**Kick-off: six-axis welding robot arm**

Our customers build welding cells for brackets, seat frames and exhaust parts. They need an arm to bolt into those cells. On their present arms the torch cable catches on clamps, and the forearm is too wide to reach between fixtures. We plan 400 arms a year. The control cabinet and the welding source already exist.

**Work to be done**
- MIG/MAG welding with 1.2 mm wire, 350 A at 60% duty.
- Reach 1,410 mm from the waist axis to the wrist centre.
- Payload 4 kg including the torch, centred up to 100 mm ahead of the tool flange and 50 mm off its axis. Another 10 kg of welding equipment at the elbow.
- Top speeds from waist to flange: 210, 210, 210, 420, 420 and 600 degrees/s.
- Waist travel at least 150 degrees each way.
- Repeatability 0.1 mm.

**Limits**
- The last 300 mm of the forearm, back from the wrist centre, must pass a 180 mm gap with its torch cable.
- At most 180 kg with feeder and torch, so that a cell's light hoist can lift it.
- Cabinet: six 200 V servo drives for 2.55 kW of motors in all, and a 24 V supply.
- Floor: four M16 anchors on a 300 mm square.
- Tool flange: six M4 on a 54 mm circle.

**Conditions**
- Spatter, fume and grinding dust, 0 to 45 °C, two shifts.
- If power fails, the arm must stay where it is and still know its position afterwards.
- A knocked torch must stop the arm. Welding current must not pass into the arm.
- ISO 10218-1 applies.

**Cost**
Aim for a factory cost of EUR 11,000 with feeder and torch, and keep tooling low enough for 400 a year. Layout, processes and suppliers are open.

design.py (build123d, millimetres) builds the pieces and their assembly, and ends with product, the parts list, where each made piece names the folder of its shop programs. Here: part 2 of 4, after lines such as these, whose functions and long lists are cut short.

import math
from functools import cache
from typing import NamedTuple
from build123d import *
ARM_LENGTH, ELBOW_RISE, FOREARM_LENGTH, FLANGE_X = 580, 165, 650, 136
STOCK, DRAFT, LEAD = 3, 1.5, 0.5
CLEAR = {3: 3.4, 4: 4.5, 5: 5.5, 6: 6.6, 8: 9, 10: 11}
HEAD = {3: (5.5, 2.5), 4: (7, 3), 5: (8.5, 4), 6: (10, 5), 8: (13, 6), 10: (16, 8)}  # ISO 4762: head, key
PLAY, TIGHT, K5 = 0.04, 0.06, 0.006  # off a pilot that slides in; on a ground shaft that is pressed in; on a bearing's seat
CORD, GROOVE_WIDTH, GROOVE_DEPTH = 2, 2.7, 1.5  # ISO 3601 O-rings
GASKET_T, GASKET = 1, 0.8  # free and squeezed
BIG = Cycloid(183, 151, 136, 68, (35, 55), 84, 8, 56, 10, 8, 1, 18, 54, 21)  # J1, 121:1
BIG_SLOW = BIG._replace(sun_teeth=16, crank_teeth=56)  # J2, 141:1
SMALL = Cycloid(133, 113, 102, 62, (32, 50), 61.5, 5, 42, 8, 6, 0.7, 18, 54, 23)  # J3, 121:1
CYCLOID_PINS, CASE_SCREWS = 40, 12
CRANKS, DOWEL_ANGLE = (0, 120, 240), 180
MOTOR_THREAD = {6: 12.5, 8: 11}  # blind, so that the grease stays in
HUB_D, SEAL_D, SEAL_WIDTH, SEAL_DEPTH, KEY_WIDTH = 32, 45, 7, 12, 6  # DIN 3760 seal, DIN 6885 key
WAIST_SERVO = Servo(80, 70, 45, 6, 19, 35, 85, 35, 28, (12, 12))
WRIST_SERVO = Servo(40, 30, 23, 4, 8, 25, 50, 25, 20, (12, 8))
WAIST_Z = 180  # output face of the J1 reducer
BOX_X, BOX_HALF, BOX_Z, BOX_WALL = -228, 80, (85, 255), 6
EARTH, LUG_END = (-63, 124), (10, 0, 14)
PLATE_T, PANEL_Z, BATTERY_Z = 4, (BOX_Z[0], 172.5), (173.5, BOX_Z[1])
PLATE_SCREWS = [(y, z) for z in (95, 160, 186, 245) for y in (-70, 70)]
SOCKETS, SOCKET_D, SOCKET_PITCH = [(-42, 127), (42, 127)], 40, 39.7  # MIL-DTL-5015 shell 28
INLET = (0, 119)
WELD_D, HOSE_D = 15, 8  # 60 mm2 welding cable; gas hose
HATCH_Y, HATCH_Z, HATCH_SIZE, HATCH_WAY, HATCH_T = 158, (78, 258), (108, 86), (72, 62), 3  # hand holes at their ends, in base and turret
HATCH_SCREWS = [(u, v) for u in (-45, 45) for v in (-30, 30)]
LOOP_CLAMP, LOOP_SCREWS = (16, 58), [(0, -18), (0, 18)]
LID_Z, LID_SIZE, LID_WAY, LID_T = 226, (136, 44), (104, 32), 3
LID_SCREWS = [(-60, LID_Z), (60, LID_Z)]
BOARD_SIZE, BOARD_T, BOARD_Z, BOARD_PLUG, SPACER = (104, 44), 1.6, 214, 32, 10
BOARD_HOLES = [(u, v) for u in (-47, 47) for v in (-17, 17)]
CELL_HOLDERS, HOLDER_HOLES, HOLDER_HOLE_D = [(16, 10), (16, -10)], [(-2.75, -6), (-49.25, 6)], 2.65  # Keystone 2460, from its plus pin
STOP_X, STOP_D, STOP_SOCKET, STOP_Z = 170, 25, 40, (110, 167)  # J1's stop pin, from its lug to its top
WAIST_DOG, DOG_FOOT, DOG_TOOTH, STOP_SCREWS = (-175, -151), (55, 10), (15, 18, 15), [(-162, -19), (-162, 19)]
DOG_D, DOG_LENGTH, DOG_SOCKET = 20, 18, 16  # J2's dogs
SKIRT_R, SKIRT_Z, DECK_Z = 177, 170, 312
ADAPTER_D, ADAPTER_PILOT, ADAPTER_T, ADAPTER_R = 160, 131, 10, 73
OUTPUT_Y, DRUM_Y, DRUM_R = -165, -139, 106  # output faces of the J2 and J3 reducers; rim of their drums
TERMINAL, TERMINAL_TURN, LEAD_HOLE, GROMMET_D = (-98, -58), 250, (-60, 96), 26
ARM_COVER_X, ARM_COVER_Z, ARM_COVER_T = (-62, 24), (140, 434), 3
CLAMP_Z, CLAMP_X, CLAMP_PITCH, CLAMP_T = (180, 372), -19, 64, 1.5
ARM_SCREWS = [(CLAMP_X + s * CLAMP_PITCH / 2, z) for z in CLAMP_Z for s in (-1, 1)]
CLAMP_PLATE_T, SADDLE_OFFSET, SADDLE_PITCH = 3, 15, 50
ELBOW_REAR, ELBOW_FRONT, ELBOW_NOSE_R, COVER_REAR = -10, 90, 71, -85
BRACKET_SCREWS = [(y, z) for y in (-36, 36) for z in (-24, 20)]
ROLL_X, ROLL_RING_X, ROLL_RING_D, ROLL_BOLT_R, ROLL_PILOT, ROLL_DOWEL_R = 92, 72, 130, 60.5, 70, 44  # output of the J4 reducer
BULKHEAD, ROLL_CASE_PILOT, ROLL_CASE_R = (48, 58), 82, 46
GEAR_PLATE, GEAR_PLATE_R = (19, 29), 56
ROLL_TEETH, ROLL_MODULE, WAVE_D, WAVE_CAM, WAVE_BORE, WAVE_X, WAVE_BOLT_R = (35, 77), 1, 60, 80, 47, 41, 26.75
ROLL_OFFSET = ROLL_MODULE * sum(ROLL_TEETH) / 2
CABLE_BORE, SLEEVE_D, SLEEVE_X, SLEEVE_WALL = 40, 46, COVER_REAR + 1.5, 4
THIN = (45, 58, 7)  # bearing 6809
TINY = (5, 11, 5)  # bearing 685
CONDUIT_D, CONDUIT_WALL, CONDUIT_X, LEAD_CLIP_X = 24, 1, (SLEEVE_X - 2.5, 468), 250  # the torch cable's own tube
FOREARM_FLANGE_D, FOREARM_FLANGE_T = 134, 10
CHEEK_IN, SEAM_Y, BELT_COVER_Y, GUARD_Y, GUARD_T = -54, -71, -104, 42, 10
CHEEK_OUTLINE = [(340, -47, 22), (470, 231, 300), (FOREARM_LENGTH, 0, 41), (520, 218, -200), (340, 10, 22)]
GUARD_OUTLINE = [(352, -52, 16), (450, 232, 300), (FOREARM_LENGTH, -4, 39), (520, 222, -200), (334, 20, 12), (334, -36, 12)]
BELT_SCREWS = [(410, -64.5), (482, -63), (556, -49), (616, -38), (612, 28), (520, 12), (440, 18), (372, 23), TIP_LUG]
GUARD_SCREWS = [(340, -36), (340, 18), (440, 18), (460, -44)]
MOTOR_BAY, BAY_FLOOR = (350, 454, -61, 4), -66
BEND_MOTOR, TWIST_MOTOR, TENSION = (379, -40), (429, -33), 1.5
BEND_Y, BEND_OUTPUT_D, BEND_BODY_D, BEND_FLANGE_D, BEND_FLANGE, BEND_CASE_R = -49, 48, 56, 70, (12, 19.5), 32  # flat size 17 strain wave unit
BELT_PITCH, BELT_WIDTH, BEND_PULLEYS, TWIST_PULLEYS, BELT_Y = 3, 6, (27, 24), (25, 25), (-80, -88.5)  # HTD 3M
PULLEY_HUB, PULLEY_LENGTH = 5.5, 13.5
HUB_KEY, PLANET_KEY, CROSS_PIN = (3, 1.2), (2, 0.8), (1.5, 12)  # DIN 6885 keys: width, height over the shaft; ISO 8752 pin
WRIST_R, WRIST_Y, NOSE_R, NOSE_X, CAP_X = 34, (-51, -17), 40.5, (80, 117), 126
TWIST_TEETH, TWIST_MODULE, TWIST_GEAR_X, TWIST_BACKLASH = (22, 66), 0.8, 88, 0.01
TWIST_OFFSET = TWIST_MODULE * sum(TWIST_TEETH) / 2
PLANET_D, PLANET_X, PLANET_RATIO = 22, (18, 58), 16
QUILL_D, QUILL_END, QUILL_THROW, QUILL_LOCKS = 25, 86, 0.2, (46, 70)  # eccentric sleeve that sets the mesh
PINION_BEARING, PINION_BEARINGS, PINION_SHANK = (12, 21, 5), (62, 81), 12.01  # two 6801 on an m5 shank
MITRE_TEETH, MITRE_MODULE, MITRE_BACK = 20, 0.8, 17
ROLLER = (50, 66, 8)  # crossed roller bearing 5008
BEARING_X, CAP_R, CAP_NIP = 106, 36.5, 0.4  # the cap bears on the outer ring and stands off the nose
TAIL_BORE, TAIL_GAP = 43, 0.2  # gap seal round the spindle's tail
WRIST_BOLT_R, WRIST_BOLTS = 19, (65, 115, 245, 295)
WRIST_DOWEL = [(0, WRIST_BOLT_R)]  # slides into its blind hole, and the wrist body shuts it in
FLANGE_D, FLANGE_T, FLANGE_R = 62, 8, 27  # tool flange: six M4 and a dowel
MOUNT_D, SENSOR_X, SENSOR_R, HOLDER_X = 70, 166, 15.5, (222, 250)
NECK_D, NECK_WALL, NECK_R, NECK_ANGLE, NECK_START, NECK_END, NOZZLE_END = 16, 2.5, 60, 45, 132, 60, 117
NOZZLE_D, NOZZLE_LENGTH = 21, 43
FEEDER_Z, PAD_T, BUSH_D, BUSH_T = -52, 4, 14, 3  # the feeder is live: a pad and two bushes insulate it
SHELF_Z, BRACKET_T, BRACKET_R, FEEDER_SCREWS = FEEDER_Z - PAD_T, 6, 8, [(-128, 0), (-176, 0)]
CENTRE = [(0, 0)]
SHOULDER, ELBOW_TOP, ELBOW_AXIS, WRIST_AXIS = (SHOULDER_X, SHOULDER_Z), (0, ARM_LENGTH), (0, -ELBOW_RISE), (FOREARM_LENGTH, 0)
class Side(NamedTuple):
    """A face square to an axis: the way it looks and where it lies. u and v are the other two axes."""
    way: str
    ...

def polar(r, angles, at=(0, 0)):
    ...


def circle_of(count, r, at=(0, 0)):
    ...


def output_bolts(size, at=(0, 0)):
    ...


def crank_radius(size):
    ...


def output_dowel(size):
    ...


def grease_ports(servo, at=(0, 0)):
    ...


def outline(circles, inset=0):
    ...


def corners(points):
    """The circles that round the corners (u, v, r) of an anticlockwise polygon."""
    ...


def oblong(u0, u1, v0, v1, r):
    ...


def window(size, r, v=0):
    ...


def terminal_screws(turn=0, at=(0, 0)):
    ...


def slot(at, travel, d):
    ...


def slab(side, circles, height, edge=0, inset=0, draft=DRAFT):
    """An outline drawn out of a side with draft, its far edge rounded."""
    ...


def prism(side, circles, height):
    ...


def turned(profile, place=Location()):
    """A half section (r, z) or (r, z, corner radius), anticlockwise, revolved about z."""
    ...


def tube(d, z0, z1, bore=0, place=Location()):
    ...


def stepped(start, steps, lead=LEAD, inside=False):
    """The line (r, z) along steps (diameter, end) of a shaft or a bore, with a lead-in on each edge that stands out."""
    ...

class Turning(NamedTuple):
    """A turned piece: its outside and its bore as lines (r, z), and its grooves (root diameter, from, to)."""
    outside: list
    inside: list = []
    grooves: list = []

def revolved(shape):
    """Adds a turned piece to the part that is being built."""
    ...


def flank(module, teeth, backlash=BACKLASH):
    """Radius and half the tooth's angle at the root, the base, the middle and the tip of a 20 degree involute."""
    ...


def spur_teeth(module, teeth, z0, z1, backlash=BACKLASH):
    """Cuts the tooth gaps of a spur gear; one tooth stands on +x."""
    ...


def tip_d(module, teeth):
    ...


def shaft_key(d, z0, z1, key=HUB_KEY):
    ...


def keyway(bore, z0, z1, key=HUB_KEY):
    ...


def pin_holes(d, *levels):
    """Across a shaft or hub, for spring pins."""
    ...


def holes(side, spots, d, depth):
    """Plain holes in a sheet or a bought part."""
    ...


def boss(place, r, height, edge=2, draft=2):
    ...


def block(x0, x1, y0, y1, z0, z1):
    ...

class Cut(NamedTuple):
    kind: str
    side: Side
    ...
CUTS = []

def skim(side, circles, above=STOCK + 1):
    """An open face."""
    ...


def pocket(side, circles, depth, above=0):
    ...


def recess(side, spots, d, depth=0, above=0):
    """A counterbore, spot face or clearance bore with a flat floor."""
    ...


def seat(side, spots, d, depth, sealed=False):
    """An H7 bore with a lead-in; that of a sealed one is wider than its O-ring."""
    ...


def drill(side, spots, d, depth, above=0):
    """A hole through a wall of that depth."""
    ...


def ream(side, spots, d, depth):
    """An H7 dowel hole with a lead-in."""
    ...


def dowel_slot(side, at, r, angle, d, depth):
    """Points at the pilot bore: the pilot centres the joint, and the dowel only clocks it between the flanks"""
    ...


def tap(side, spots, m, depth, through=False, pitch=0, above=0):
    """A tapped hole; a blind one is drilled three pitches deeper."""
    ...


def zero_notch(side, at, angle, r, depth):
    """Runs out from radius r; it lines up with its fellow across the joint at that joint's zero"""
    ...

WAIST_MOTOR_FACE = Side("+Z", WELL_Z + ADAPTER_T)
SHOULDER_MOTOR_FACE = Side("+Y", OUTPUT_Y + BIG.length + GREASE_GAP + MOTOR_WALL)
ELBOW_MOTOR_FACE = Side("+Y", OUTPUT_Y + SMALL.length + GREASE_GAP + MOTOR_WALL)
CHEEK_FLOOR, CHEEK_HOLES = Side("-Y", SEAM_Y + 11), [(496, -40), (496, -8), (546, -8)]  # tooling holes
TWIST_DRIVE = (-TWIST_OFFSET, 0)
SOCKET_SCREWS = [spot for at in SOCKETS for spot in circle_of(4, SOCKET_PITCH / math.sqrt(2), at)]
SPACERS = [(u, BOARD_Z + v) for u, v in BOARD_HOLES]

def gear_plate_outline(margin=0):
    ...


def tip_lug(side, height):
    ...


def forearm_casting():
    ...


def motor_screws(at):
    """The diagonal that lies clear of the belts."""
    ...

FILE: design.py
def make_forearm():
    seam, far, rear = Side("-Y", SEAM_Y), Side("+Y", GUARD_Y), Side("-X", ROLL_X)
    flange, collar, cheek = Side("-Y", BEND_Y - BEND_FLANGE[0]), Side("-X", ROLL_X + FOREARM_FLANGE_T), Side("+Y", CHEEK_IN)
    with BuildPart() as forearm:
        add(forearm_casting())
        tap(CHEEK_FLOOR, CHEEK_HOLES, 8, 26, through=True)
        skim(seam, oblong(300, 700, -80, 50, 5))
        recess(seam, [WRIST_AXIS], BEND_FLANGE_D + 1, flange.level - SEAM_Y)
        seat(flange, [WRIST_AXIS], BEND_BODY_D, 10)
        tap(flange, circle_of(8, BEND_CASE_R, WRIST_AXIS), 3, 9, through=True)
        tap(seam, BELT_SCREWS, 4, 9)
        for motor in (BEND_MOTOR, TWIST_MOTOR):  # slots that tension the belts
            pocket(seam, slot(motor, TENSION, WRIST_SERVO.pilot_d + 0.2), 6)
            for spot in motor_screws(motor):
                pocket(seam, slot(spot, TENSION, CLEAR[4]), 6)
        pocket(far, oblong(318, 490, -84, 60, 11), 0, 5)
        pocket(far, oblong(*MOTOR_BAY, 11), GUARD_Y - BAY_FLOOR)
        pocket(cheek, oblong(560, 705, -66, 54, 11), 0, STOCK)  # the wrist swings past here
        zero_notch(cheek, WRIST_AXIS, 90, WRIST_R - 1, 3)
        tap(far, GUARD_SCREWS[:3], 4, 11, through=True)
        tap(far, GUARD_SCREWS[3:], 4, 10)
        skim(rear, oblong(-75, 75, -75, 75, 5), 7)
        seat(rear, CENTRE, ROLL_PILOT, 6)
        tap(rear, circle_of(8, ROLL_BOLT_R), 5, FOREARM_FLANGE_T, through=True)
        zero_notch(rear, (0, 0), 90, FOREARM_FLANGE_D / 2 - 4, 6)
        dowel_slot(rear, (0, 0), ROLL_DOWEL_R, 90, 4, 6)
        CUTS.append(Cut("back face", collar, CENTRE, 2 * ROLL_BOLT_R - 10, 3))
        add(tube(FOREARM_FLANGE_D + 4, -3, 0, 2 * ROLL_BOLT_R - 10, collar.place()), mode=Mode.SUBTRACT)
    return forearm.part


def belt_cover_form(inset, edge):
    with BuildPart() as form:
        add(slab(Side("-Y", SEAM_Y + 2), CHEEK_OUTLINE, SEAM_Y + 2 - BELT_COVER_Y - inset, edge, inset, draft=3))
        add(prism(Side("+Z", -90), corners([(300, -120), (400, -120), (362 + inset, BELT_COVER_Y + inset), (300, SEAM_Y + inset)]), 180), mode=Mode.SUBTRACT)
    return form.part


@cache
def belt_cover_casting():
    with BuildPart() as room:
        add(belt_cover_form(4, 3))
        add([boss(place, 9, 35, 1) for place in Side("+Y", BELT_COVER_Y).places(BELT_SCREWS)], mode=Mode.SUBTRACT)
    with BuildPart() as casting:
        add(belt_cover_form(0, 6))
        add(tip_lug(Side("-Y", SEAM_Y + 2), 22))
        add(room.part, mode=Mode.SUBTRACT)
    return casting.part


def make_belt_cover():
    with BuildPart() as cover:
        add(belt_cover_casting())
        skim(Side("+Y", SEAM_Y), oblong(300, 700, -80, 50, 5))
        drill(Side("+Y", SEAM_Y), BELT_SCREWS, CLEAR[4], 18)
        recess(Side("-Y", SEAM_Y - 18), BELT_SCREWS, 12, above=SEAM_Y - 17 - BELT_COVER_Y)
    return cover.part


@cache
def cable_guard_casting():
    with BuildPart() as casting:
        add(slab(Side("+Y", GUARD_Y - 2), GUARD_OUTLINE, GUARD_T + 2, 5, draft=3))
        add(slab(Side("-Y", GUARD_Y + GUARD_T + 2), [(492, -40, 12), (FOREARM_LENGTH, -4, 27), (492, -4, 12)], 4, 2, draft=5), mode=Mode.SUBTRACT)
    return casting.part


def make_cable_guard():
    with BuildPart() as guard:
        add(cable_guard_casting())
        skim(Side("-Y", GUARD_Y), oblong(300, 700, -80, 50, 5))
        drill(Side("-Y", GUARD_Y), GUARD_SCREWS, CLEAR[4], GUARD_T)
        recess(Side("+Y", GUARD_Y + 4), GUARD_SCREWS, 8, above=GUARD_T - 3)
    return guard.part


# Wrist
@cache
def wrist_body_casting():
    y, width = -TWIST_OFFSET, WRIST_Y[1] - WRIST_Y[0]

    def section(x, half, inner, r):
        return Plane.YZ.offset(x) * outline(corners([(y - 14.5, -half, r), (inner - 1, -half, 6), (inner, 0), (inner - 1, half, 6), (y - 14.5, half, r), (y - 15.5, 0)]))

    with BuildPart() as casting:
        add(turned([(0, -5), (WRIST_R, -1.5), (WRIST_R, width - 2, 4), (0, width + 1)], Side("+Y", WRIST_Y[0]).place(turn=180)))
        loft([section(8, 30, -19.5, 8), section(36, 21, -19, 10), section(62, 19, -19, 12), section(88, 22, -18, 15), section(NOSE_X[1] + 6, 24, -18, 17)])
        add(turned([(0, NOSE_X[0] - 4), (NOSE_R - 3.5, NOSE_X[0], 6), (NOSE_R, NOSE_X[1] + 7), (0, NOSE_X[1] + 7)], Side("+X", 0).place()))
        add(prism(Side("+Y", -60), corners([(NOSE_X[1] + 1.5, -45), (130, -45), (130, 45), (NOSE_X[1] + 1.5, 45), (NOSE_X[1] + STOCK, 0)]), 110), mode=Mode.SUBTRACT)  # draft on the front
    return casting.part


def make_wrist_body():
    front, rear, outer = Side("+X", NOSE_X[1]), Side("-X", -WRIST_R + 3), Side("-Y", WRIST_Y[0])
    output = Side("-Y", BEND_Y)
    with BuildPart() as wrist:
        add(wrist_body_casting())
        skim(outer, oblong(-45, 45, -45, 45, 5), 6)
        seat(outer, CENTRE, BEND_OUTPUT_D, BEND_Y - WRIST_Y[0])
        recess(output, CENTRE, 20, 14)
        drill(output, polar(WRIST_BOLT_R, WRIST_BOLTS), CLEAR[4], 24)
        recess(Side("+Y", BEND_Y + 23), polar(WRIST_BOLT_R, WRIST_BOLTS), 8, above=10)
        dowel_slot(output, (0, 0), WRIST_BOLT_R, 90, 4, 5.5)
        zero_notch(outer, (0, 0), 90, WRIST_R - 4, 6)
        skim(front, oblong(-60, 50, -50, 50, 5), 6)
        seat(front, CENTRE, ROLLER[1], NOSE_X[1] - BEARING_X)
        recess(Side("+X", BEARING_X), CENTRE, ROLLER[1] - 6, BEARING_X - TWIST_GEAR_X + 2)
        recess(Side("+X", TWIST_GEAR_X - 2), CENTRE, TAIL_BORE, 11)
        tap(front, circle_of(6, CAP_R), 3, 8)
        recess(rear, [TWIST_DRIVE], 44, above=4)
        ream(rear, [(-TWIST_OFFSET, -QUILL_THROW)], QUILL_D, QUILL_END - rear.level - 1)
        recess(Side("-X", QUILL_END), [TWIST_DRIVE], 20.2, 12.5)
        tap(Side("+Z", 19), [(x, -TWIST_OFFSET) for x in QUILL_LOCKS], 5, 7, through=True, above=2)
    return wrist.part


# Drive pieces of the main axes
PINION_WIDTH, PINION_START, HUB_END, KEYWAY_END, KEYWAY_TO = 11, 3.5, 39.5, 30, 12.3
WAIST_REACH = WAIST_MOTOR_FACE.level - WAIST_Z + 2.5 + PINION_WIDTH
SHOULDER_REACH, ELBOW_REACH = SHOULDER_MOTOR_FACE.level - OUTPUT_Y - 2.5, ELBOW_MOTOR_FACE.level - OUTPUT_Y - 2.5


def pinion_blank(size, reach, grind=0):
    shaft = WAIST_SERVO
    return Turning(stepped(PINION_START, [(HUB_D + 2 * grind, HUB_END, 1), (tip_d(size.module, size.sun_teeth), reach)]), stepped(PINION_START, [(shaft.shaft_d - 2 * grind, shaft.shaft), (CLEAR[6], reach, 0)], inside=True),
                   [(size.module * (size.sun_teeth - 2.7), HUB_END, reach - PINION_WIDTH)])


def input_pinion(size, reach):
    """z counts from the motor's flange."""
    with BuildPart() as pinion:
        revolved(pinion_blank(size, reach))
        add(tube(26, KEYWAY_END, WAIST_SERVO.shaft), mode=Mode.SUBTRACT)  # chip room
        add(block(0, KEYWAY_TO, -KEY_WIDTH / 2, KEY_WIDTH / 2, 0, KEYWAY_END), mode=Mode.SUBTRACT)
        spur_teeth(size.module, size.sun_teeth, reach - PINION_WIDTH, reach)
    return pinion.part


def make_waist_pinion():
    return input_pinion(BIG, WAIST_REACH)


def make_shoulder_pinion():
    return input_pinion(BIG_SLOW, SHOULDER_REACH)


def make_elbow_pinion():
    return input_pinion(SMALL, ELBOW_REACH)


ADAPTER_DEPTH, ADAPTER_RING = ADAPTER_T + 8, -ADAPTER_T - 4
MOTOR_FLANGE = Turning(stepped(-ADAPTER_DEPTH, [(ADAPTER_PILOT - 0.1, -ADAPTER_T), (ADAPTER_D, 0)], 1), stepped(-ADAPTER_DEPTH, [(HUB_D + 4, -SEAL_DEPTH), (SEAL_D, -4), (WAIST_SERVO.pilot_d, 0)], inside=True),
                       [(ADAPTER_PILOT - 2 * GROOVE_DEPTH, ADAPTER_RING - GROOVE_WIDTH / 2, ADAPTER_RING + GROOVE_WIDTH / 2)])


def make_motor_flange():
    top = Side("+Z", 0)
    with BuildPart() as flange:
        revolved(MOTOR_FLANGE)
        drill(top, circle_of(6, ADAPTER_R), CLEAR[6], ADAPTER_T)
        tap(top, circle_of(4, WAIST_SERVO.bolt_r), WAIST_SERVO.bolt_m, MOTOR_THREAD[WAIST_SERVO.bolt_m])
        tap(top, grease_ports(WAIST_SERVO), 8, ADAPTER_DEPTH, through=True)
    return flange.part


SUNK_DOG = Turning(stepped(-DOG_SOCKET, [(DOG_D - PLAY, DOG_LENGTH)]), stepped(-DOG_SOCKET, [(CLEAR[8], DOG_LENGTH - 9, 0), (14, DOG_LENGTH, 0)], inside=True))


def make_arm_dog():
    with BuildPart() as dog:
        revolved(SUNK_DOG)
    return dog.part


def make_stop_dog():
    """A tooth on a foot that is sunk in the turret's skirt: the pocket takes the blow, not the screws."""
    (x0, x1), (deep, wide, high), half = WAIST_DOG, DOG_TOOTH, DOG_FOOT[0] / 2
    tip = Side("-Z", SKIRT_Z - high)
    with BuildPart() as dog:
        add(block(x0, x1, -half, half, tip.level, SKIRT_Z + DOG_FOOT[1]))
        for y0, y1 in ((wide / 2, half + 8), (-half - 8, -wide / 2)):
            pocket(tip, oblong(x0 - 8, x1 + 8, y0, y1, 7), high)
        pocket(tip, oblong(x0 + deep, x1 + 12, -wide, wide, 7), high)
        recess(tip.sunk(high), STOP_SCREWS, 11, 6.5)
        drill(tip.sunk(high), STOP_SCREWS, CLEAR[6], DOG_FOOT[1])
    return dog.part


STOP_PIN = Turning(stepped(-STOP_SOCKET, [(STOP_D - 0.6, 1.5 - STOP_SOCKET, 0), (STOP_D - PLAY, STOP_Z[1] - STOP_Z[0])]))


def make_stop_block():
    with BuildPart() as stop:
        revolved(STOP_PIN)
    return stop.part


# Sheet pieces: each lies on z = 0
PANEL_OUTLINE = oblong(-BOX_HALF, BOX_HALF, *PANEL_Z, 10)[:2] + oblong(-BOX_HALF, BOX_HALF, *PANEL_Z, 2)[2:]
BATTERY_OUTLINE = oblong(-BOX_HALF, BOX_HALF, *BATTERY_Z, 2)[:2] + oblong(-BOX_HALF, BOX_HALF, *BATTERY_Z, 10)[2:]


def make_connector_plate():
    top = Side("+Z", PLATE_T)
    with BuildPart() as plate:
        extrude(outline(PANEL_OUTLINE), PLATE_T)
        holes(top, PLATE_SCREWS[:4], CLEAR[5], PLATE_T)
        holes(top, SOCKETS, SOCKET_D + 1, PLATE_T)
        tap(top, SOCKET_SCREWS, 4, PLATE_T, through=True)
        tap(top, [INLET], 20, PLATE_T, through=True, pitch=1.5)
    return plate.part


def make_battery_plate():
    """Comes off with the board, to change the cells."""
    top = Side("+Z", PLATE_T)
    with BuildPart() as plate:
        extrude(outline(BATTERY_OUTLINE), PLATE_T)
        holes(top, PLATE_SCREWS[4:], CLEAR[5], PLATE_T)
        tap(top, SPACERS, 3, PLATE_T, through=True)
    return plate.part


def make_battery_lid():
    with BuildPart() as lid:
        with BuildSketch(), Locations((0, LID_Z)):
            RectangleRounded(*LID_SIZE, 10)
        extrude(amount=LID_T)
        holes(Side("+Z", LID_T), LID_SCREWS, CLEAR[4], LID_T)
    return lid.part


def cut_sheet(thickness, edge, bores=(), windows=()):
    """An outline with round holes (spots, diameter) and windows."""
    with BuildPart() as sheet:
        extrude(outline(edge), thickness)
        for spots, d in bores:
            holes(Side("+Z", thickness), spots, d, thickness)
        for circles in windows:
            extrude(outline(circles), thickness, mode=Mode.SUBTRACT)
    return sheet.part


BOX_GASKET = (oblong(-BOX_HALF, BOX_HALF, *BOX_Z, 10), [(PLATE_SCREWS, CLEAR[5])], [oblong(-66, 66, 101, 154, 4), oblong(-60, 60, 190, 240, 4)])
LID_GASKET = (window(LID_SIZE, 10, LID_Z), [(LID_SCREWS, CLEAR[4])], [window(LID_WAY, 7, LID_Z)])
HATCH_GASKET = (window(HATCH_SIZE, 8), [(HATCH_SCREWS, CLEAR[5])], [window(HATCH_WAY, 9)])
HATCH_COVER = (window(HATCH_SIZE, 8), [(HATCH_SCREWS + LOOP_SCREWS, CLEAR[5])])


def make_box_gasket():
    return cut_sheet(GASKET_T, *BOX_GASKET)


def make_lid_gasket():
    return cut_sheet(GASKET_T, *LID_GASKET)


@cache
def make_hatch_gasket():
    return cut_sheet(GASKET_T, *HATCH_GASKET)


@cache
def make_hatch_cover():
    """Carries the clamp at one end of the J1 loops, and brings that end out with it."""
    return cut_sheet(HATCH_T, *HATCH_COVER)


def make_battery_board():
    with BuildPart() as board:
        with BuildSketch():
            Rectangle(*BOARD_SIZE)
        extrude(amount=BOARD_T)
        holes(Side("+Z", BOARD_T), BOARD_HOLES, 3.2, BOARD_T)
        holes(Side("+Z", BOARD_T), [(x + dx, y + dy) for x, y in CELL_HOLDERS for dx, dy in HOLDER_HOLES], HOLDER_HOLE_D, BOARD_T)
    return board.part


CLAMP_WIDTH, CLAMP_HALF, CLAMP_RISE, CLAMP_END = 16, 16, 19, 31
SADDLE_SCREWS, SADDLE_Z = polar(SADDLE_PITCH / 2, (0, 180)), (CLAMP_Z[0] + SADDLE_OFFSET, CLAMP_Z[1] - SADDLE_OFFSET)
ARM_COVER = (oblong(*ARM_COVER_X, *ARM_COVER_Z, 5), [(ARM_SCREWS + [(CLAMP_X + u, z) for z in SADDLE_Z for u, _ in SADDLE_SCREWS], CLEAR[5])])
CLAMP_PLATE = (oblong(-39, 39, -SADDLE_OFFSET - 7, 10, 3), [(polar(CLAMP_PITCH / 2, (0, 180), (0, -SADDLE_OFFSET)), CLEAR[5])])


def make_arm_cover():
    return cut_sheet(ARM_COVER_T, *ARM_COVER)


@cache
def make_clamp_plate():
    with BuildPart() as plate:
        add(cut_sheet(CLAMP_PLATE_T, *CLAMP_PLATE))
        tap(Side("+Z", CLAMP_PLATE_T), SADDLE_SCREWS, 4, CLAMP_PLATE_T, through=True)
    return plate.part


CLAMPED = [(-5, WELD_D), (9, HOSE_D)]  # across the clamp


def make_cable_clamp():
    t, r = CLAMP_T, CLAMP_T
    right = [(CLAMP_HALF, CLAMP_RISE, r), (CLAMP_HALF, 0, r + t), (CLAMP_END, 0, 0), (CLAMP_END, t, 0), (CLAMP_HALF + t, t, r), (CLAMP_HALF + t, CLAMP_RISE + t, r + t)]
    with BuildPart() as clamp:
        extrude(Plane.XZ * outline(corners(right + [(-x, z, bend) for x, z, bend in right[::-1]])), CLAMP_WIDTH / 2, both=True)
        holes(Side("+Z", t), SADDLE_SCREWS, 5, t)
    return clamp.part


BRACKET_HALF, BRACKET_END, BRACKET_TOP, BRACKET_NOTCH = 48, -200, 32, 27
FEEDER_SLOTS = [slot((x - 3, y), 6, BUSH_D + 0.5) for x, y in FEEDER_SCREWS]  # the feeder slides to set the torch cable's slack


def make_feeder_bracket():
    """Stands as it does on the elbow."""
    t, face, low = BRACKET_T, COVER_REAR, SHELF_Z - BRACKET_T
    with BuildPart() as bracket:
        extrude(Plane.XZ * outline(corners([(BRACKET_END, low), (face, low, BRACKET_R + t), (face, BRACKET_TOP), (face - t, BRACKET_TOP), (face - t, SHELF_Z, BRACKET_R), (BRACKET_END, SHELF_Z)])), BRACKET_HALF, both=True)
        add(prism(Side("-X", face), [(0, 0, BRACKET_NOTCH), (0, 40, BRACKET_NOTCH)], t), mode=Mode.SUBTRACT)
        holes(Side("+X", face), BRACKET_SCREWS, t, t)
        add([prism(Side("+Z", low), circles, t) for circles in FEEDER_SLOTS], mode=Mode.SUBTRACT)
    return bracket.part


# J4 drive. z is the elbow's x.
def make_gear_plate():
    top, thick, motor = Side("+Z", GEAR_PLATE[1]), GEAR_PLATE[1] - GEAR_PLATE[0], (0, ROLL_OFFSET)
    with BuildPart() as plate:
        add(prism(Side("+Z", GEAR_PLATE[0]), gear_plate_outline(), thick))
        seat(top, CENTRE, THIN[1] - 0.02, THIN[2])  # N7
        recess(top.sunk(THIN[2]), CENTRE, 54, thick - THIN[2] + 0.5)
        seat(top, [motor], WRIST_SERVO.pilot_d, thick + 0.5)
        recess(top, motor_screws(motor), 8, 4.5)
        drill(top, motor_screws(motor) + circle_of(4, GEAR_PLATE_R), CLEAR[4], thick)
    return plate.part


ROLL_FACE, ROLL_HUB = (34, 43), 25


def roll_gear_blank(grind=0):
    return Turning(stepped(ROLL_FACE[0], [(tip_d(ROLL_MODULE, ROLL_TEETH[1]), ROLL_FACE[1])]), stepped(ROLL_FACE[0], [(WAVE_BORE, WAVE_X), (WAVE_D - 2 * grind, ROLL_FACE[1])], 0.3, True))


def make_roll_gear():
    with BuildPart() as gear:
        revolved(roll_gear_blank())
        drill(Side("-Z", ROLL_FACE[0]), circle_of(4, WAVE_BOLT_R), CLEAR[3], WAVE_X - ROLL_FACE[0])
        spur_teeth(ROLL_MODULE, ROLL_TEETH[1], *ROLL_FACE)
    return gear.part


def roll_pinion_blank(grind=0):
    return Turning(stepped(ROLL_HUB, [(WRIST_SERVO.shaft_d + 9, ROLL_FACE[0] - 0.5), (tip_d(ROLL_MODULE, ROLL_TEETH[0]), ROLL_FACE[1])]), stepped(ROLL_HUB, [(WRIST_SERVO.shaft_d - 2 * grind, ROLL_FACE[1])], 0.3, True))


def set_screw_hole(bore, z):
    """Over the key: the screw only keeps the hub from sliding."""
    tap(Side("+X", bore / 2 + 4.5), [(0, z)], 3, 3.5, through=True)


def make_roll_pinion():
    with BuildPart() as pinion:
        revolved(roll_pinion_blank())
        keyway(WRIST_SERVO.shaft_d, ROLL_HUB, ROLL_FACE[1])
        set_screw_hole(WRIST_SERVO.shaft_d, ROLL_FACE[0] - 3)
        spur_teeth(ROLL_MODULE, ROLL_TEETH[0], ROLL_FACE[0] - 0.5, ROLL_FACE[1])
    return pinion.part


ROLL_SEAT_D, ROLL_SEAT_X, LINER_CATCH, BARB = 46, 85, 82, 0.4
ROLL_LINER = Turning(stepped(GEAR_PLATE[0] - 2, [(CABLE_BORE - 0.2, LINER_CATCH - 4), (CABLE_BORE + 2 * BARB, ROLL_X + 5.5, 2), (48, ROLL_X + 8)]), stepped(GEAR_PLATE[0] - 2, [(36, ROLL_X + 8)], inside=True),
                     [(CABLE_BORE - 0.1, LINER_CATCH - 0.2, ROLL_X + 5.5)])
BORE_SLEEVE = Turning(stepped(-4.5, [(52, 0), (SLEEVE_D + 2 * BARB, 9, 2), (SLEEVE_D - 0.4, 10)]), stepped(-4.5, [(CONDUIT_D - 2 * CONDUIT_WALL, -3), (CONDUIT_D + 0.3, 1), (CABLE_BORE + 1, 10)], inside=True),
                      [(SLEEVE_D - 0.1, 0, SLEEVE_WALL + 0.2)])


def roll_shaft_blank(grind=0):
    return Turning(stepped(GEAR_PLATE[0] - 1, [(THIN[0] + K5 + 2 * grind, ROLL_SEAT_X), (ROLL_SEAT_D + TIGHT + 2 * grind, ROLL_X + 3, 0.3), (52, ROLL_X + 5.5)]),
                   stepped(GEAR_PLATE[0] - 1, [(CABLE_BORE + 1, LINER_CATCH), (CABLE_BORE, ROLL_X + 4.5, 0)], inside=True) + [(CABLE_BORE / 2 + 1, ROLL_X + 5.5)])


def make_roll_shaft():
    with BuildPart() as shaft:
        revolved(roll_shaft_blank())
    return shaft.part


def make_roll_liner():
    with BuildPart() as liner:
        revolved(ROLL_LINER)
    return liner.part


def make_bore_sleeve():
    with BuildPart() as sleeve:
        revolved(BORE_SLEEVE)
    return sleeve.part


def make_torch_conduit():
    """Turns with the forearm, and keeps the torch cable off the motors and their leads."""
    with BuildPart() as conduit:
        add(tube(CONDUIT_D, *CONDUIT_X, CONDUIT_D - 2 * CONDUIT_WALL))
    return conduit.part


# J5 and J6 drives
TOOTH_GAP, TOOTH_DEPTH = 2, 1.25  # HTD 3M


def pulley_radius(teeth):
    return round(teeth * BELT_PITCH / math.tau - 0.38, 2)


def pulley_blank(teeth, bore):
    d = 2 * pulley_radius(teeth)
    return Turning(stepped(0, [(bore + 9, PULLEY_HUB), (math.ceil(d) + 2, PULLEY_HUB + 1, 0), (d, PULLEY_LENGTH, 0)], 0.3), stepped(0, [(bore, PULLEY_LENGTH)], 0.3, True))


def pulley(teeth, bore):
    with BuildPart() as wheel:
        revolved(pulley_blank(teeth, bore))
        if bore > TINY[0]:
            keyway(bore, 0, PULLEY_LENGTH)
            set_screw_hole(bore, PULLEY_HUB / 2)
        else:
            pin_holes(bore + 9, PULLEY_HUB / 2)
        gap = prism(Side("+Z", PULLEY_HUB + 1), slot((pulley_radius(teeth) - TOOTH_DEPTH + TOOTH_GAP, 0), TOOTH_GAP / 2, TOOTH_GAP), PULLEY_LENGTH)
        with PolarLocations(0, teeth):
            add(gap, mode=Mode.SUBTRACT)
    return wheel.part


INPUT_D = 14


def make_bend_motor_pulley():
    return pulley(BEND_PULLEYS[0], WRIST_SERVO.shaft_d)


def make_bend_pulley():
    return pulley(BEND_PULLEYS[1], INPUT_D)


def make_twist_motor_pulley():
    return pulley(TWIST_PULLEYS[0], WRIST_SERVO.shaft_d)


def make_twist_pulley():
    return pulley(TWIST_PULLEYS[1], TINY[0])


BELT_LINE, MITRE_PIN = PULLEY_LENGTH - 3.5, 13.3
CROSS_BEARINGS, CROSS_ENDS = (BEND_Y + TWIST_OFFSET + MITRE_BACK, 28), (-7, BEND_Y - BELT_Y[1] + BELT_LINE)  # from the J5 output face
CROSS_PINS = (BEND_Y + TWIST_OFFSET + MITRE_PIN, CROSS_ENDS[1] - PULLEY_HUB / 2)


def cross_shaft_blank(grind=0):
    end, journal = TINY[0] - 0.03, TINY[0] + K5 + 2 * grind
    return Turning(stepped(CROSS_ENDS[0], [(end, CROSS_BEARINGS[0]), (journal, CROSS_BEARINGS[0] + TINY[2]), (6.5, CROSS_BEARINGS[1], 0), (journal, CROSS_BEARINGS[1] + TINY[2]), (end, CROSS_ENDS[1])], 0.3))


def make_cross_shaft():
    with BuildPart() as shaft:
        revolved(cross_shaft_blank())
        pin_holes(TINY[0], *CROSS_PINS)
    return shaft.part


# From here z is the wrist's x.
TWIST_FACE, GEAR_SEAT, PLANET_SHAFT = (TWIST_GEAR_X, TWIST_GEAR_X + 9), 44.6, 6
PINION_BORE, PINION_RELIEF = (PLANET_X[1] + 1, PLANET_X[1] + 14), 8.5
CIRCLIP, BACKING = (11.5, 15, 1), (45, 55, 3)  # DIN 471 ring, DIN 988 washer
GEAR_END = BEARING_X - BACKING[2]


def twist_pinion_blank(grind=0):
    shank, back = PINION_BEARING[0], PINION_BEARINGS[0]
    return Turning(stepped(PINION_BORE[0], [(shank - 0.1, back, 0.3), (PINION_SHANK + 2 * grind, QUILL_END), (shank + 2.4, TWIST_FACE[0] - 1, 0), (tip_d(TWIST_MODULE, TWIST_TEETH[0]), TWIST_FACE[1])], 0.3),
                   stepped(PINION_BORE[0], [(PLANET_SHAFT - 2 * grind, PINION_BORE[1]), (PINION_RELIEF, TWIST_FACE[1])], 0, True), [(CIRCLIP[0], back - CIRCLIP[2] - 0.1, back)])


def make_twist_pinion():
    """Runs in two bearings of its own; the reducer's keyed shaft gives it torque only."""
    with BuildPart() as pinion:
        revolved(twist_pinion_blank())
        chamfer(pinion.edges().group_by(Axis.Z)[0].sort_by(SortBy.LENGTH).filter_by(GeomType.CIRCLE)[0], 0.3)
        keyway(PLANET_SHAFT, *PINION_BORE, PLANET_KEY)
        spur_teeth(TWIST_MODULE, TWIST_TEETH[0], TWIST_FACE[0] - 1, TWIST_FACE[1], TWIST_BACKLASH)
    return pinion.part

def quill_blank(grind=0):
    (_, outside, width), (back, front) = PINION_BEARING, PINION_BEARINGS
    return Turning(stepped(PLANET_X[0], [(QUILL_D - PLAY + 2 * grind, QUILL_END - 1.5, 0), (QUILL_D - 1.2, QUILL_END)], 0.3),
                   stepped(PLANET_X[0], [(PLANET_D, PLANET_X[1]), (outside - 0.01, back + width), (outside - 2, front), (outside - 0.01, QUILL_END)], 0.3, True))


def make_twist_quill():
    """Holds reducer and pinion. Its outside is eccentric: turned by its slots from behind the end cap, it closes the mesh, and two set screws lock it."""
    with BuildPart() as quill:
        revolved(quill_blank(2 * QUILL_THROW))
        add(tube(QUILL_D - PLAY, PLANET_X[0], QUILL_END, place=Pos(0, -QUILL_THROW)), mode=Mode.INTERSECT)
        pocket(Side("-Z", PLANET_X[0]), slot((0, 0), QUILL_D / 2 + 1, 4), 2)
    return quill.part


def twist_gear_blank(grind=0):
    return Turning(stepped(TWIST_FACE[0], [(tip_d(TWIST_MODULE, TWIST_TEETH[1]), TWIST_FACE[1]), (50, GEAR_END)], 0.3), stepped(TWIST_FACE[0], [(GEAR_SEAT - 2 * grind, GEAR_END)], 0.3, True))


def make_twist_gear():
    """Lapped with its pinion after hardening"""
    with BuildPart() as gear:
        revolved(twist_gear_blank())
        spur_teeth(TWIST_MODULE, TWIST_TEETH[1], *TWIST_FACE, TWIST_BACKLASH)
    return gear.part


BEARING_END, TRACK_D, NOSE_SEAL = BEARING_X + ROLLER[2], 55, (63, 5)
ROLLER_SEAT, TRACK, FLANGE_PILOT = (BEARING_X + 0.3, BEARING_END), (BEARING_END, CAP_X - 1.5), FLANGE_D - 2 * PLAY
WRIST_CAP = Turning(stepped(BEARING_END, [(ROLLER[1] - 0.15, NOSE_X[1] + CAP_NIP, 0.3), (2 * NOSE_R, CAP_X)]), stepped(BEARING_END, [(ROLLER[1] - 6, CAP_X - NOSE_SEAL[1]), (NOSE_SEAL[0], CAP_X)], 0.3, True))
FLANGE_DOWEL = [(FLANGE_R, 0)]


def spindle_blank(grind=0):
    seats = [(GEAR_SEAT + TIGHT + 2 * grind, ROLLER_SEAT[0], 1.2), (ROLLER[0] + K5 + 2 * grind, BEARING_END), (TRACK_D + 2 * grind, FLANGE_X - FLANGE_T, 0.8)]
    return Turning(stepped(NOSE_X[0], [(TAIL_BORE - 2 * TAIL_GAP, TWIST_GEAR_X - 1), *seats, (FLANGE_PILOT + 2 * grind, FLANGE_X)]), stepped(NOSE_X[0], [(CABLE_BORE, FLANGE_X)], inside=True), [(49, TRACK[1], FLANGE_X - FLANGE_T)])


def make_spindle():
    with BuildPart() as spindle:
        revolved(spindle_blank())
        tap(Side("+Z", FLANGE_X), circle_of(6, FLANGE_R), 4, FLANGE_T, through=True)
        ream(Side("+Z", FLANGE_X), FLANGE_DOWEL, 4, 5)
        zero_notch(Side("+Z", FLANGE_X), (0, 0), 180, FLANGE_R + 1, FLANGE_T + 0.5)
    return spindle.part


def make_wrist_cap():
    with BuildPart() as cap:
        revolved(WRIST_CAP)
        recess(Side("+Z", CAP_X), circle_of(6, CAP_R), 6, 3.5)
        drill(Side("+Z", CAP_X), circle_of(6, CAP_R), CLEAR[3], CAP_X - NOSE_X[1])
        zero_notch(Side("+Z", CAP_X), (0, 0), 180, CAP_R - 2, 3)
    return cap.part


# Torch
MOUNT_WEB, MOUNT_SEAT = SENSOR_X - 10, FLANGE_X + 13
TORCH_MOUNT = Turning([(MOUNT_D / 2 - 1, FLANGE_X - 6), (MOUNT_D / 2, FLANGE_X - 5), (MOUNT_D / 2, MOUNT_SEAT + 6), (22.5, SENSOR_X)], stepped(FLANGE_X - 6, [(FLANGE_D, FLANGE_X), (41, MOUNT_WEB), (21, SENSOR_X)], inside=True))


def make_torch_mount():
    with BuildPart() as mount:
        revolved(TORCH_MOUNT)
        recess(Side("+Z", MOUNT_SEAT), circle_of(6, FLANGE_R), 8, above=SENSOR_X - MOUNT_SEAT)
        drill(Side("+Z", SENSOR_X), circle_of(4, SENSOR_R), CLEAR[5], SENSOR_X - MOUNT_WEB)
        drill(Side("-Z", FLANGE_X), circle_of(6, FLANGE_R), CLEAR[4], MOUNT_SEAT - FLANGE_X)
        ream(Side("-Z", FLANGE_X), FLANGE_DOWEL, 4, 6)
    return mount.part


NECK_X, BEND_X = HOLDER_X[0] - 16, FLANGE_X + NECK_START
NECK_KEY, NECK_M = (4, 6), 12  # notch that clocks the bend; fine thread for the tip holder
TIP_AXIS = Pos(BEND_X, 0, -NECK_R) * Rot(0, NECK_ANGLE, 0) * Pos(0, 0, NECK_R) * Side("+X", 0).place()


def along_neck(d, bore, start, end):
    """A tube from start on the J6 axis to end beyond the bend."""
    with BuildPart() as neck:
        with BuildLine(Plane.XZ) as path:
            straight = Line((start, 0), (BEND_X, 0))
            bend = CenterArc((BEND_X, -NECK_R), NECK_R, 90, -NECK_ANGLE)
            Line(bend @ 1, bend @ 1 + (bend % 1) * end)
        with BuildSketch(Plane.YZ.offset((straight @ 0).X)):
            Circle(d / 2)
            Circle(bore / 2, mode=Mode.SUBTRACT)
        sweep(path=path.line)
    return neck.part


def make_torch_neck():
    wide, long = NECK_KEY
    with BuildPart() as neck:
        add(along_neck(NECK_D, NECK_D - 2 * NECK_WALL, NECK_X, NECK_END))
        add(tube(NECK_M, NECK_END - 12, NECK_END, place=TIP_AXIS), mode=Mode.SUBTRACT)  # M12 x 1
        pocket(Side("+Y", NECK_D / 2), slot((NECK_X, 0), long - wide / 2, wide), NECK_WALL + 1)
    return neck.part


# The tip's pieces: z counts from the end of the neck's bend.
NOZZLE_START, COLLAR_END, HOLDER_THREAD_END, HOLDER_END, INSULATOR_END, ORIFICE_END, GAS_HOLES = NOZZLE_END - NOZZLE_LENGTH, NECK_END + 5, 78, 98, 83, 96, 86.5
GAS_BORE, WIRE_BORE, WIRE_FUNNEL = 6.6, 1.3, 1  # round the liner; for 1.2 mm wire
TIP_START, TIP_THREAD, COLLAR_FLATS, TIP_FLATS = NOZZLE_END - 26, 8, 15, 7
TIP_HOLDER = Turning(stepped(NECK_END - 10, [(NECK_M, NECK_END), (NECK_D + 1, COLLAR_END), (14, HOLDER_THREAD_END), (10, HOLDER_END)]),
                     [(GAS_BORE / 2, NECK_END - 10), (GAS_BORE / 2, GAS_HOLES + 2), (2.5, GAS_HOLES + 2.3), (2.5, HOLDER_END)], [(12.4, COLLAR_END, COLLAR_END + 2.5), (NECK_M - 1.6, NECK_END - 2.5, NECK_END)])
CONTACT_TIP = Turning([*stepped(TIP_START, [(6, HOLDER_END), (8, NOZZLE_END - 5, 0)]), (2.5, NOZZLE_END - 1)],
                      [(WIRE_BORE / 2 + WIRE_FUNNEL, TIP_START), (WIRE_BORE / 2, TIP_START + WIRE_FUNNEL), (WIRE_BORE / 2, NOZZLE_END - 1)], [(4.6, HOLDER_END - 1, HOLDER_END)])
INSULATOR = Turning(stepped(NECK_END - 4, [(NOZZLE_D, NOZZLE_START), (18, INSULATOR_END)]), stepped(NECK_END - 4, [(NECK_D + 1.8, COLLAR_END), (14, INSULATOR_END)], 0, True))
NOZZLE = Turning([(NOZZLE_D / 2, NOZZLE_START), (NOZZLE_D / 2, NOZZLE_END - 14), (9, NOZZLE_END)], stepped(NOZZLE_START, [(17, ORIFICE_END, 0), (15, NOZZLE_END, 0)], inside=True))


def make_tip_holder():
    with BuildPart() as holder:
        revolved(TIP_HOLDER)
        holes(Side("+Z", HOLDER_END), CENTRE, 6, TIP_THREAD)  # M6
        drill(Side("+X", 5), [(0, GAS_HOLES)], 2.5, 10)
        for y in (COLLAR_FLATS / 2 + 3.5, -COLLAR_FLATS / 2 - 3.5):
            pocket(Side("-Z", NECK_END), slot((0, y), 6, 7), COLLAR_END - NECK_END + 0.5)
    return holder.part


def make_contact_tip():
    with BuildPart() as tip:
        revolved(CONTACT_TIP)
        with PolarLocations(0, 2):
            add(block(TIP_FLATS / 2, 5, -5, 5, HOLDER_END + 3, NOZZLE_END), mode=Mode.SUBTRACT)
    return tip.part


def make_insulator():
    """Its skirt covers the holder's collar and laps the neck's sleeve."""
    with BuildPart() as insulator:
        revolved(INSULATOR)
    return insulator.part


def make_nozzle():
    with BuildPart() as nozzle:
        revolved(NOZZLE)
        holes(Side("-Z", NOZZLE_START), CENTRE, 18, 14)  # M18 x 1
    return nozzle.part


# Standard parts
@cache
def make_screw(m, length):
    """ISO 4762"""
    head, key = HEAD[m]
    with BuildPart() as screw:
        add(turned([(0, -length), (m / 2 - 0.4, -length), (m / 2, 0.4 - length), (m / 2, 0), (head / 2, 0), (head / 2, 0.9 * m), (head / 2 - 0.1 * m, m), (0, m)]))
        with BuildSketch(Plane.XY.offset(m)):
            RegularPolygon(key / 2, 6, major_radius=False)
        extrude(amount=-0.55 * m, mode=Mode.SUBTRACT)
    return screw.part


@cache
def make_set_screw(m, length):
    """ISO 4026"""
    with BuildPart() as screw:
        add(turned([(0, -length), (m / 2 - 0.4, -length), (m / 2, 0.4 - length), (m / 2, 0), (0, 0)]))
        with BuildSketch():
            RegularPolygon(m / 4, 6, major_radius=False)
        extrude(amount=-m / 2, mode=Mode.SUBTRACT)
    return screw.part


@cache
def make_dowel(d, length):
    """ISO 2338"""
    with BuildPart() as dowel:
        revolved(Turning(stepped(0, [(d, length)], d / 10)))
    return dowel.part


@cache
def make_washer(bore, outside, thickness):
    with BuildPart() as washer:
        add(tube(outside, 0, thickness, bore))
    return washer.part


@cache
def make_o_ring(bore, cord=CORD):
    with BuildPart() as ring:
        Torus((bore + cord) / 2, cord / 2)
    return ring.part


@cache
def make_bearing_ring(size, outer):
    bore, outside, width = size
    with BuildPart() as ring:
        add(tube(outside, 0, width, bore + (outside - bore) * 0.38) if outer else tube(bore + (outside - bore) * 0.32, 0, width, bore))
    return ring.part


@cache
def make_lip_seal(bore, outside, width):
    r, rim = bore / 2, outside / 2
    with BuildPart() as seal:
        add(turned([(r + 0.6, 0), (rim, 0), (rim, width), (rim - 1.2, width), (rim - 1.2, 1.2), (r + 1.6, 1.2), (r + 1.2, width - 0.5), (r, width - 0.5), (r, width - 1.5)]))
    return seal.part


def make_belt(motor, pulleys):
    wheels = [(*motor, pulley_radius(pulleys[0])), (*WRIST_AXIS, pulley_radius(pulleys[1]))]
    with BuildPart() as belt:
        extrude(outline(wheels, -1.2) - outline(wheels), BELT_WIDTH / 2, both=True)
    return belt.part


def make_spacer():
    with BuildPart() as spacer:
        with BuildSketch():
            RegularPolygon(2.75, 6, major_radius=False)
        extrude(amount=SPACER)
        add(tube(3, -PLATE_T, 0))
        holes(Side("+Z", SPACER), CENTRE, 3, 6)
    return spacer.part


# Cycloidal reducers: z runs in from the output face
OUTPUT_RING, SPIGOT_RING, RACES, ECCENTRIC_D = 2.8, 5, 10, 17


def race_places(size):
    return (24, size.length - 6 - RACES)


@cache
def make_reducer_case(size):
    body, bore, races, ring = size.body_d - PLAY, size.output_d + 1, race_places(size), size.flange[1] + SPIGOT_RING
    inside = [(bore + 5, 16), (bore, races[0]), (bore + 4, races[0] + RACES), (2 * crank_radius(size) + ECCENTRIC_D + 1, races[1]), (bore + 4, races[1] + RACES), (bore, size.length)]
    with BuildPart() as case:
        revolved(Turning(stepped(8, [(body, size.flange[0]), (size.flange_d, size.flange[1]), (body, size.length)]), stepped(8, inside, 0, True), [(size.body_d - 2 * GROOVE_DEPTH, ring - GROOVE_WIDTH / 2, ring + GROOVE_WIDTH / 2)]))
        holes(Side("-Z", size.flange[0]), circle_of(CASE_SCREWS, size.case_r), CLEAR[size.case_m], size.flange[1] - size.flange[0])
    return case.part


@cache
def make_reducer_carrier(size):
    d, races, face, cranks = size.output_d - PLAY, race_places(size), Side("-Z", 0), polar(crank_radius(size), CRANKS)
    with BuildPart() as carrier:
        revolved(Turning(stepped(0, [(d, races[0]), (d - 12, races[0] + RACES - 0.5), (2 * crank_radius(size) + ECCENTRIC_D - 2, races[1] + 0.5), (d - 12, races[1] + RACES), (d, size.length)]), stepped(0, [(HUB_D + 1, size.length)], 0, True), [(size.output_d - 2 * GROOVE_DEPTH, OUTPUT_RING - GROOVE_WIDTH / 2, OUTPUT_RING + GROOVE_WIDTH / 2)]))
        holes(face, cranks, size.module * (size.crank_teeth + 3.5), 14)
        holes(face, cranks, 14.05, size.length)
        holes(Side("+Z", races[1]), cranks, ECCENTRIC_D + 1, races[1] - races[0] - RACES)
        holes(Side("+Z", size.length), cranks, 17, 4)
        holes(face, output_bolts(size), size.bolt_m, 21)
        holes(face, output_dowel(size), size.dowel_d, 8)
    return carrier.part


@cache
def make_reducer_crank(size):
    races = race_places(size)
    with BuildPart() as crank:
        revolved(Turning(stepped(3, [(tip_d(size.module, size.crank_teeth), 13), (16, 13.9), (14, races[0] + RACES + 0.5), (ECCENTRIC_D, races[1] - 0.5), (14, size.length - 3.9), (16, size.length - 1)], 0)))
        spur_teeth(size.module, size.crank_teeth, 3, 13)
    return crank.part


@cache
def make_main_bearing(size):
    with BuildPart() as bearing:
        add(tube(size.output_d + 5, 0, RACES, size.output_d - 12))
    return bearing.part


# Servo motors: the flange lies on z = 0 and the shaft points up; the sockets stand on +y and open along x
def servo_section(servo, z, length, less=0):
    with BuildSketch(Plane.XY.offset(z)) as section:
        Rectangle(servo.frame - less, servo.frame - less)
        across = 2 * servo.bolt_r - HEAD[servo.bolt_m][0] - 2 if servo.frame > 40 else 46
        Rectangle(across - less, across - less, 45, mode=Mode.INTERSECT)
        fillet(section.vertices(), servo.frame / 12)
    extrude(section.sketch, -length)


def servo_socket(servo, encoder):
    """Where a plug seats."""
    z = -(servo.stator + servo.brake + servo.encoder / 2) if encoder else servo.plugs[0] + 4 - servo.stator
    return (Side("+X", -2) if servo.frame > 40 else Side("-X", 2)).place((cap_d(servo) if encoder else servo.frame) / 2 + servo.plugs[encoder] / 2 + 2, z)


def cap_d(servo):
    return min(servo.frame - 2, 70)


def add_socket(servo, encoder):
    half, place = servo.plugs[encoder] / 2 + 2, servo_socket(servo, encoder)
    add(place * block(-half - 4, half, -half, half, -half - 4, 0))
    add(tube(servo.plugs[encoder], 0, 6, place=place))


def flange_thickness(servo):
    return servo.bolt_m + 3


@cache
def make_stator(servo):
    with BuildPart() as stator:
        with BuildSketch():
            RectangleRounded(servo.frame, servo.frame, servo.frame / 14)
        extrude(amount=-flange_thickness(servo))
        servo_section(servo, 0, servo.stator)
        add(tube(servo.pilot_d - PLAY, 0, 2.5))
        add_socket(servo, False)
        add(tube(servo.shaft_d + 0.04, -servo.stator, 3), mode=Mode.SUBTRACT)
        add(tube(servo.frame * 0.55, 8 - servo.stator, -10), mode=Mode.SUBTRACT)
        holes(Side("+Z", 0), circle_of(4, servo.bolt_r), CLEAR[servo.bolt_m] if servo.frame > 40 else servo.bolt_m, flange_thickness(servo))
    return stator.part


@cache
def make_brake(servo):
    z = -servo.stator
    with BuildPart() as brake:
        servo_section(servo, z, servo.brake, 2)
        add(tube(servo.frame * 0.7, z - 7, z), mode=Mode.SUBTRACT)
        add(tube(servo.shaft_d + 2, z - servo.brake, z), mode=Mode.SUBTRACT)
    return brake.part


@cache
def make_encoder(servo):
    front = Side("-Z", -servo.stator - servo.brake)
    with BuildPart() as encoder:
        add(boss(front.place(), cap_d(servo) / 2, servo.encoder, 3, 0))
        add_socket(servo, True)
        add(tube(cap_d(servo) - 12, 0, 10, place=front.place()), mode=Mode.SUBTRACT)
    return encoder.part


@cache
def make_rotor(servo):
    d, brake, code = servo.shaft_d - 0.02, -servo.stator, -servo.stator - servo.brake
    with BuildPart() as rotor:
        revolved(Turning(stepped(code - 7, [(cap_d(servo) - 16, code - 5), (d, brake - 6), (servo.frame * 0.65, brake - 2), (d, brake + 8.1), (servo.frame * 0.55 - 1, -10.1), (d, servo.shaft, LEAD)], 0)))
        if servo.frame > 40:
            add(block(0, KEYWAY_TO - 0.3, 0.01 - KEY_WIDTH / 2, KEY_WIDTH / 2 - 0.01, 7, KEYWAY_END))
            holes(Side("+Z", servo.shaft), CENTRE, 6, 16)
        else:
            shaft_key(servo.shaft_d, 9, servo.shaft - 1)
    return rotor.part


def plug_length(m):
    return 2 * m - 2


@cache
def make_plug(m):
    """The keyed round plug that is sold with the servo."""
    with BuildPart() as plug:
        revolved(Turning(stepped(0, [(m + 3, 8), (m + 1, plug_length(m))])))
        holes(Side("-Z", 0), CENTRE, m, 7)
    return plug.part


# J4 strain wave unit: z is the elbow's x
def make_roll_spline():
    with BuildPart() as spline:
        revolved(Turning(stepped(53, [(ROLL_CASE_PILOT - PLAY, BULKHEAD[1]), (104, 76), (108, 80), (104, 84)], 0), stepped(53, [(WAVE_D + 0.05, 61.9), (WAVE_CAM + 1, 76.1), (WAVE_D + 0.05, 84)], 0, True)))
        holes(Side("-Z", BULKHEAD[1]), circle_of(8, ROLL_CASE_R), 4, 12)
    return spline.part


def make_roll_output():
    face = Side("+Z", ROLL_X)
    with BuildPart() as output:
        revolved(Turning(stepped(ROLL_RING_X, [(ROLL_RING_D, ROLL_X), (ROLL_PILOT - PLAY, ROLL_X + 3)]), stepped(ROLL_RING_X, [(104.05, 75.95), (108.05, 80.05), (104.05, ROLL_SEAT_X), (ROLL_SEAT_D, ROLL_X + 3)], 0, True)))
        holes(face, circle_of(8, ROLL_BOLT_R), CLEAR[5], ROLL_X - ROLL_RING_X)
        holes(face, [(0, ROLL_DOWEL_R)], 4, 5)
    return output.part


def make_roll_wave():
    with BuildPart() as wave:
        revolved(Turning(stepped(WAVE_X, [(WAVE_D - 0.02, 62), (WAVE_CAM, 76), (WAVE_D - 0.02, 84)], 0.3), stepped(WAVE_X, [(WAVE_BORE, 84)], 0, True)))
        holes(Side("-Z", WAVE_X), circle_of(4, WAVE_BOLT_R), 3, 7)
    return wave.part


# J5 strain wave unit: z runs in from the output face
def make_bend_spline():
    with BuildPart() as spline:
        revolved(Turning(stepped(3.5, [(BEND_BODY_D - PLAY, BEND_FLANGE[0]), (BEND_FLANGE_D, BEND_FLANGE[1])]), stepped(3.5, [(BEND_OUTPUT_D, 5.95), (51.05, 10.05), (43, 17.1), (INPUT_D + 0.04, 18.5), (28, BEND_FLANGE[1])], 0, True)))
        holes(Side("+Z", BEND_FLANGE[1]), circle_of(8, BEND_CASE_R), CLEAR[3], 8)
    return spline.part


def make_bend_output():
    """Nothing is pressed into this sealed unit: the cross shaft's first bearing slides in to its shoulder, and the second, bonded into the wave generator, keeps it there."""
    with BuildPart() as output:
        revolved(Turning(stepped(0, [(BEND_OUTPUT_D - PLAY, 6, 0.3), (51, 10)], 0), stepped(0, [(15, CROSS_BEARINGS[0]), (TINY[1] + 0.01, CROSS_BEARINGS[0] + TINY[2]), (9.6, 10)], 0, True)))
        holes(Side("-Z", 0), polar(WRIST_BOLT_R, WRIST_BOLTS), 4, 8.5)
        holes(Side("-Z", 0), WRIST_DOWEL, 4.01, 5)
    return output.part


def make_bend_wave():
    with BuildPart() as wave:
        revolved(Turning(stepped(10.2, [(42, 17), (INPUT_D - 0.02, CROSS_BEARINGS[1] + TINY[2])], 0.3), stepped(10.2, [(9.6, CROSS_BEARINGS[1]), (TINY[1] + 0.03, CROSS_BEARINGS[1] + TINY[2])], 0, True)))
        shaft_key(INPUT_D, 21, CROSS_BEARINGS[1])
    return wave.part


# J6 planetary reducer and mitre gears
def make_planet_case():
    with BuildPart() as case:
        revolved(Turning(stepped(PLANET_X[0], [(PLANET_D - PLAY, PLANET_X[1])], 0.1), stepped(PLANET_X[0], [(5.04, 27.9), (17, 50.1), (PLANET_SHAFT + 0.04, PLANET_X[1])], 0, True)))
    return case.part


def make_planet_sun():
    with BuildPart() as sun:
        revolved(Turning(stepped(7, [(4.98, 28), (8, 36)], 0.3)))
        pin_holes(TINY[0], MITRE_PIN)
    return sun.part


def make_planet_carrier():
    with BuildPart() as carrier:
        revolved(Turning(stepped(36.1, [(16, 50), (PLANET_SHAFT - 0.01, PINION_BORE[1])], 0.3)))
        shaft_key(PLANET_SHAFT, PINION_BORE[0] + 2, PINION_BORE[1] - 1, PLANET_KEY)
    return carrier.part


@cache
def make_mitre_gear():
    """The pitch cone's apex is the origin."""
    r, m, root2 = MITRE_MODULE * MITRE_TEETH / 2, MITRE_MODULE / math.sqrt(2), math.sqrt(2)
    side = [(radius / root2, angle * root2 - 0.2) for radius, angle in flank(MITRE_MODULE, MITRE_TEETH * root2)]
    side.append((side[-1][0] + m, side[-1][1]))
    gap = side + [(radius, 360 / MITRE_TEETH - angle) for radius, angle in side[::-1]]
    with BuildPart() as gear:
        add(turned([(2.5, 6.3), (4.9, 6.3), (0.7 * (r + m) - 0.05, 0.7 * (r - m)), (r + m - 0.05, r - m), (6, 10), (6, MITRE_BACK - 0.5), (3.3, MITRE_BACK - 0.5), (3.3, MITRE_BACK), (2.5, MITRE_BACK)]))
        sections = [Face(Wire.make_polygon([(*polar(radius * z / (2 * r - radius), [angle])[0], z) for radius, angle in gap])) for z in (4.5, 9.8)]
        cutter = loft(sections, ruled=True, mode=Mode.PRIVATE)
        with PolarLocations(0, MITRE_TEETH):
            add(cutter, mode=Mode.SUBTRACT)
        pin_holes(12, MITRE_PIN)
    return gear.part


@cache
def make_sealing_cap(d):
    with BuildPart() as cap:
        revolved(Turning(stepped(-6, [(d, 0), (d + 2, 1.5)])))
    return cap.part


# Connectors and fittings
def make_base_socket():
    with BuildPart() as socket:
        with BuildSketch():
            RectangleRounded(51, 51, 5)
        extrude(amount=3)
        add(turned([(0, -10), (SOCKET_D / 2, -10), (SOCKET_D / 2, 10), (24, 10, 1), (24, 38, 2), (20, 39), (20, 58, 3), (15, 70, 2), (0, 70)]))
        holes(Side("+Z", 3), circle_of(4, SOCKET_PITCH / math.sqrt(2)), CLEAR[4], 3)
        holes(Side("+Z", 70), CENTRE, 22, 10)
    return socket.part


def make_weld_inlet():
    with BuildPart() as inlet:
        revolved(Turning(stepped(-10, [(20, 0), (28, 34)], 1)))
        holes(Side("+Z", 34), CENTRE, 13, 24)
    return inlet.part


def make_inlet_nut():
    with BuildPart() as nut:
        with BuildSketch():
            RegularPolygon(12, 6, major_radius=False)
            Circle(10, mode=Mode.SUBTRACT)
        extrude(amount=4)
    return nut.part


def make_earth_lug():
    x, _, z = LUG_END
    with BuildPart() as lug:
        add(prism(Side("+Z", 0), [(0, 0, 5.5), (x, 0, 3)], 1))
        add(tube(5, 0, z, place=Pos(x, 0)))
        holes(Side("+Z", 1), CENTRE, 6.5, 1)
    return lug.part


TERMINAL_RISE, FITTING_T, FITTING_THREAD, FITTING_END = 46, 6, 8, 16


def make_weld_terminal():
    """Wired outside the turret, then lowered into its hole without turning."""
    ears = terminal_screws()
    with BuildPart() as terminal:
        revolved(Turning(stepped(-12, [(GROMMET_D - 0.4, 0), (32, 8), (26, TERMINAL_RISE)], 1)))
        add(prism(Side("+Z", 0), [(*spot, 6) for spot in ears], FITTING_T))
        holes(Side("+Z", FITTING_T), ears, CLEAR[4], FITTING_T)
        add(turned([(0, -24), (14, -24, 3), (14, 24, 3), (0, 24)], Side("+X", 0).place(0, TERMINAL_RISE)))
    return terminal.part
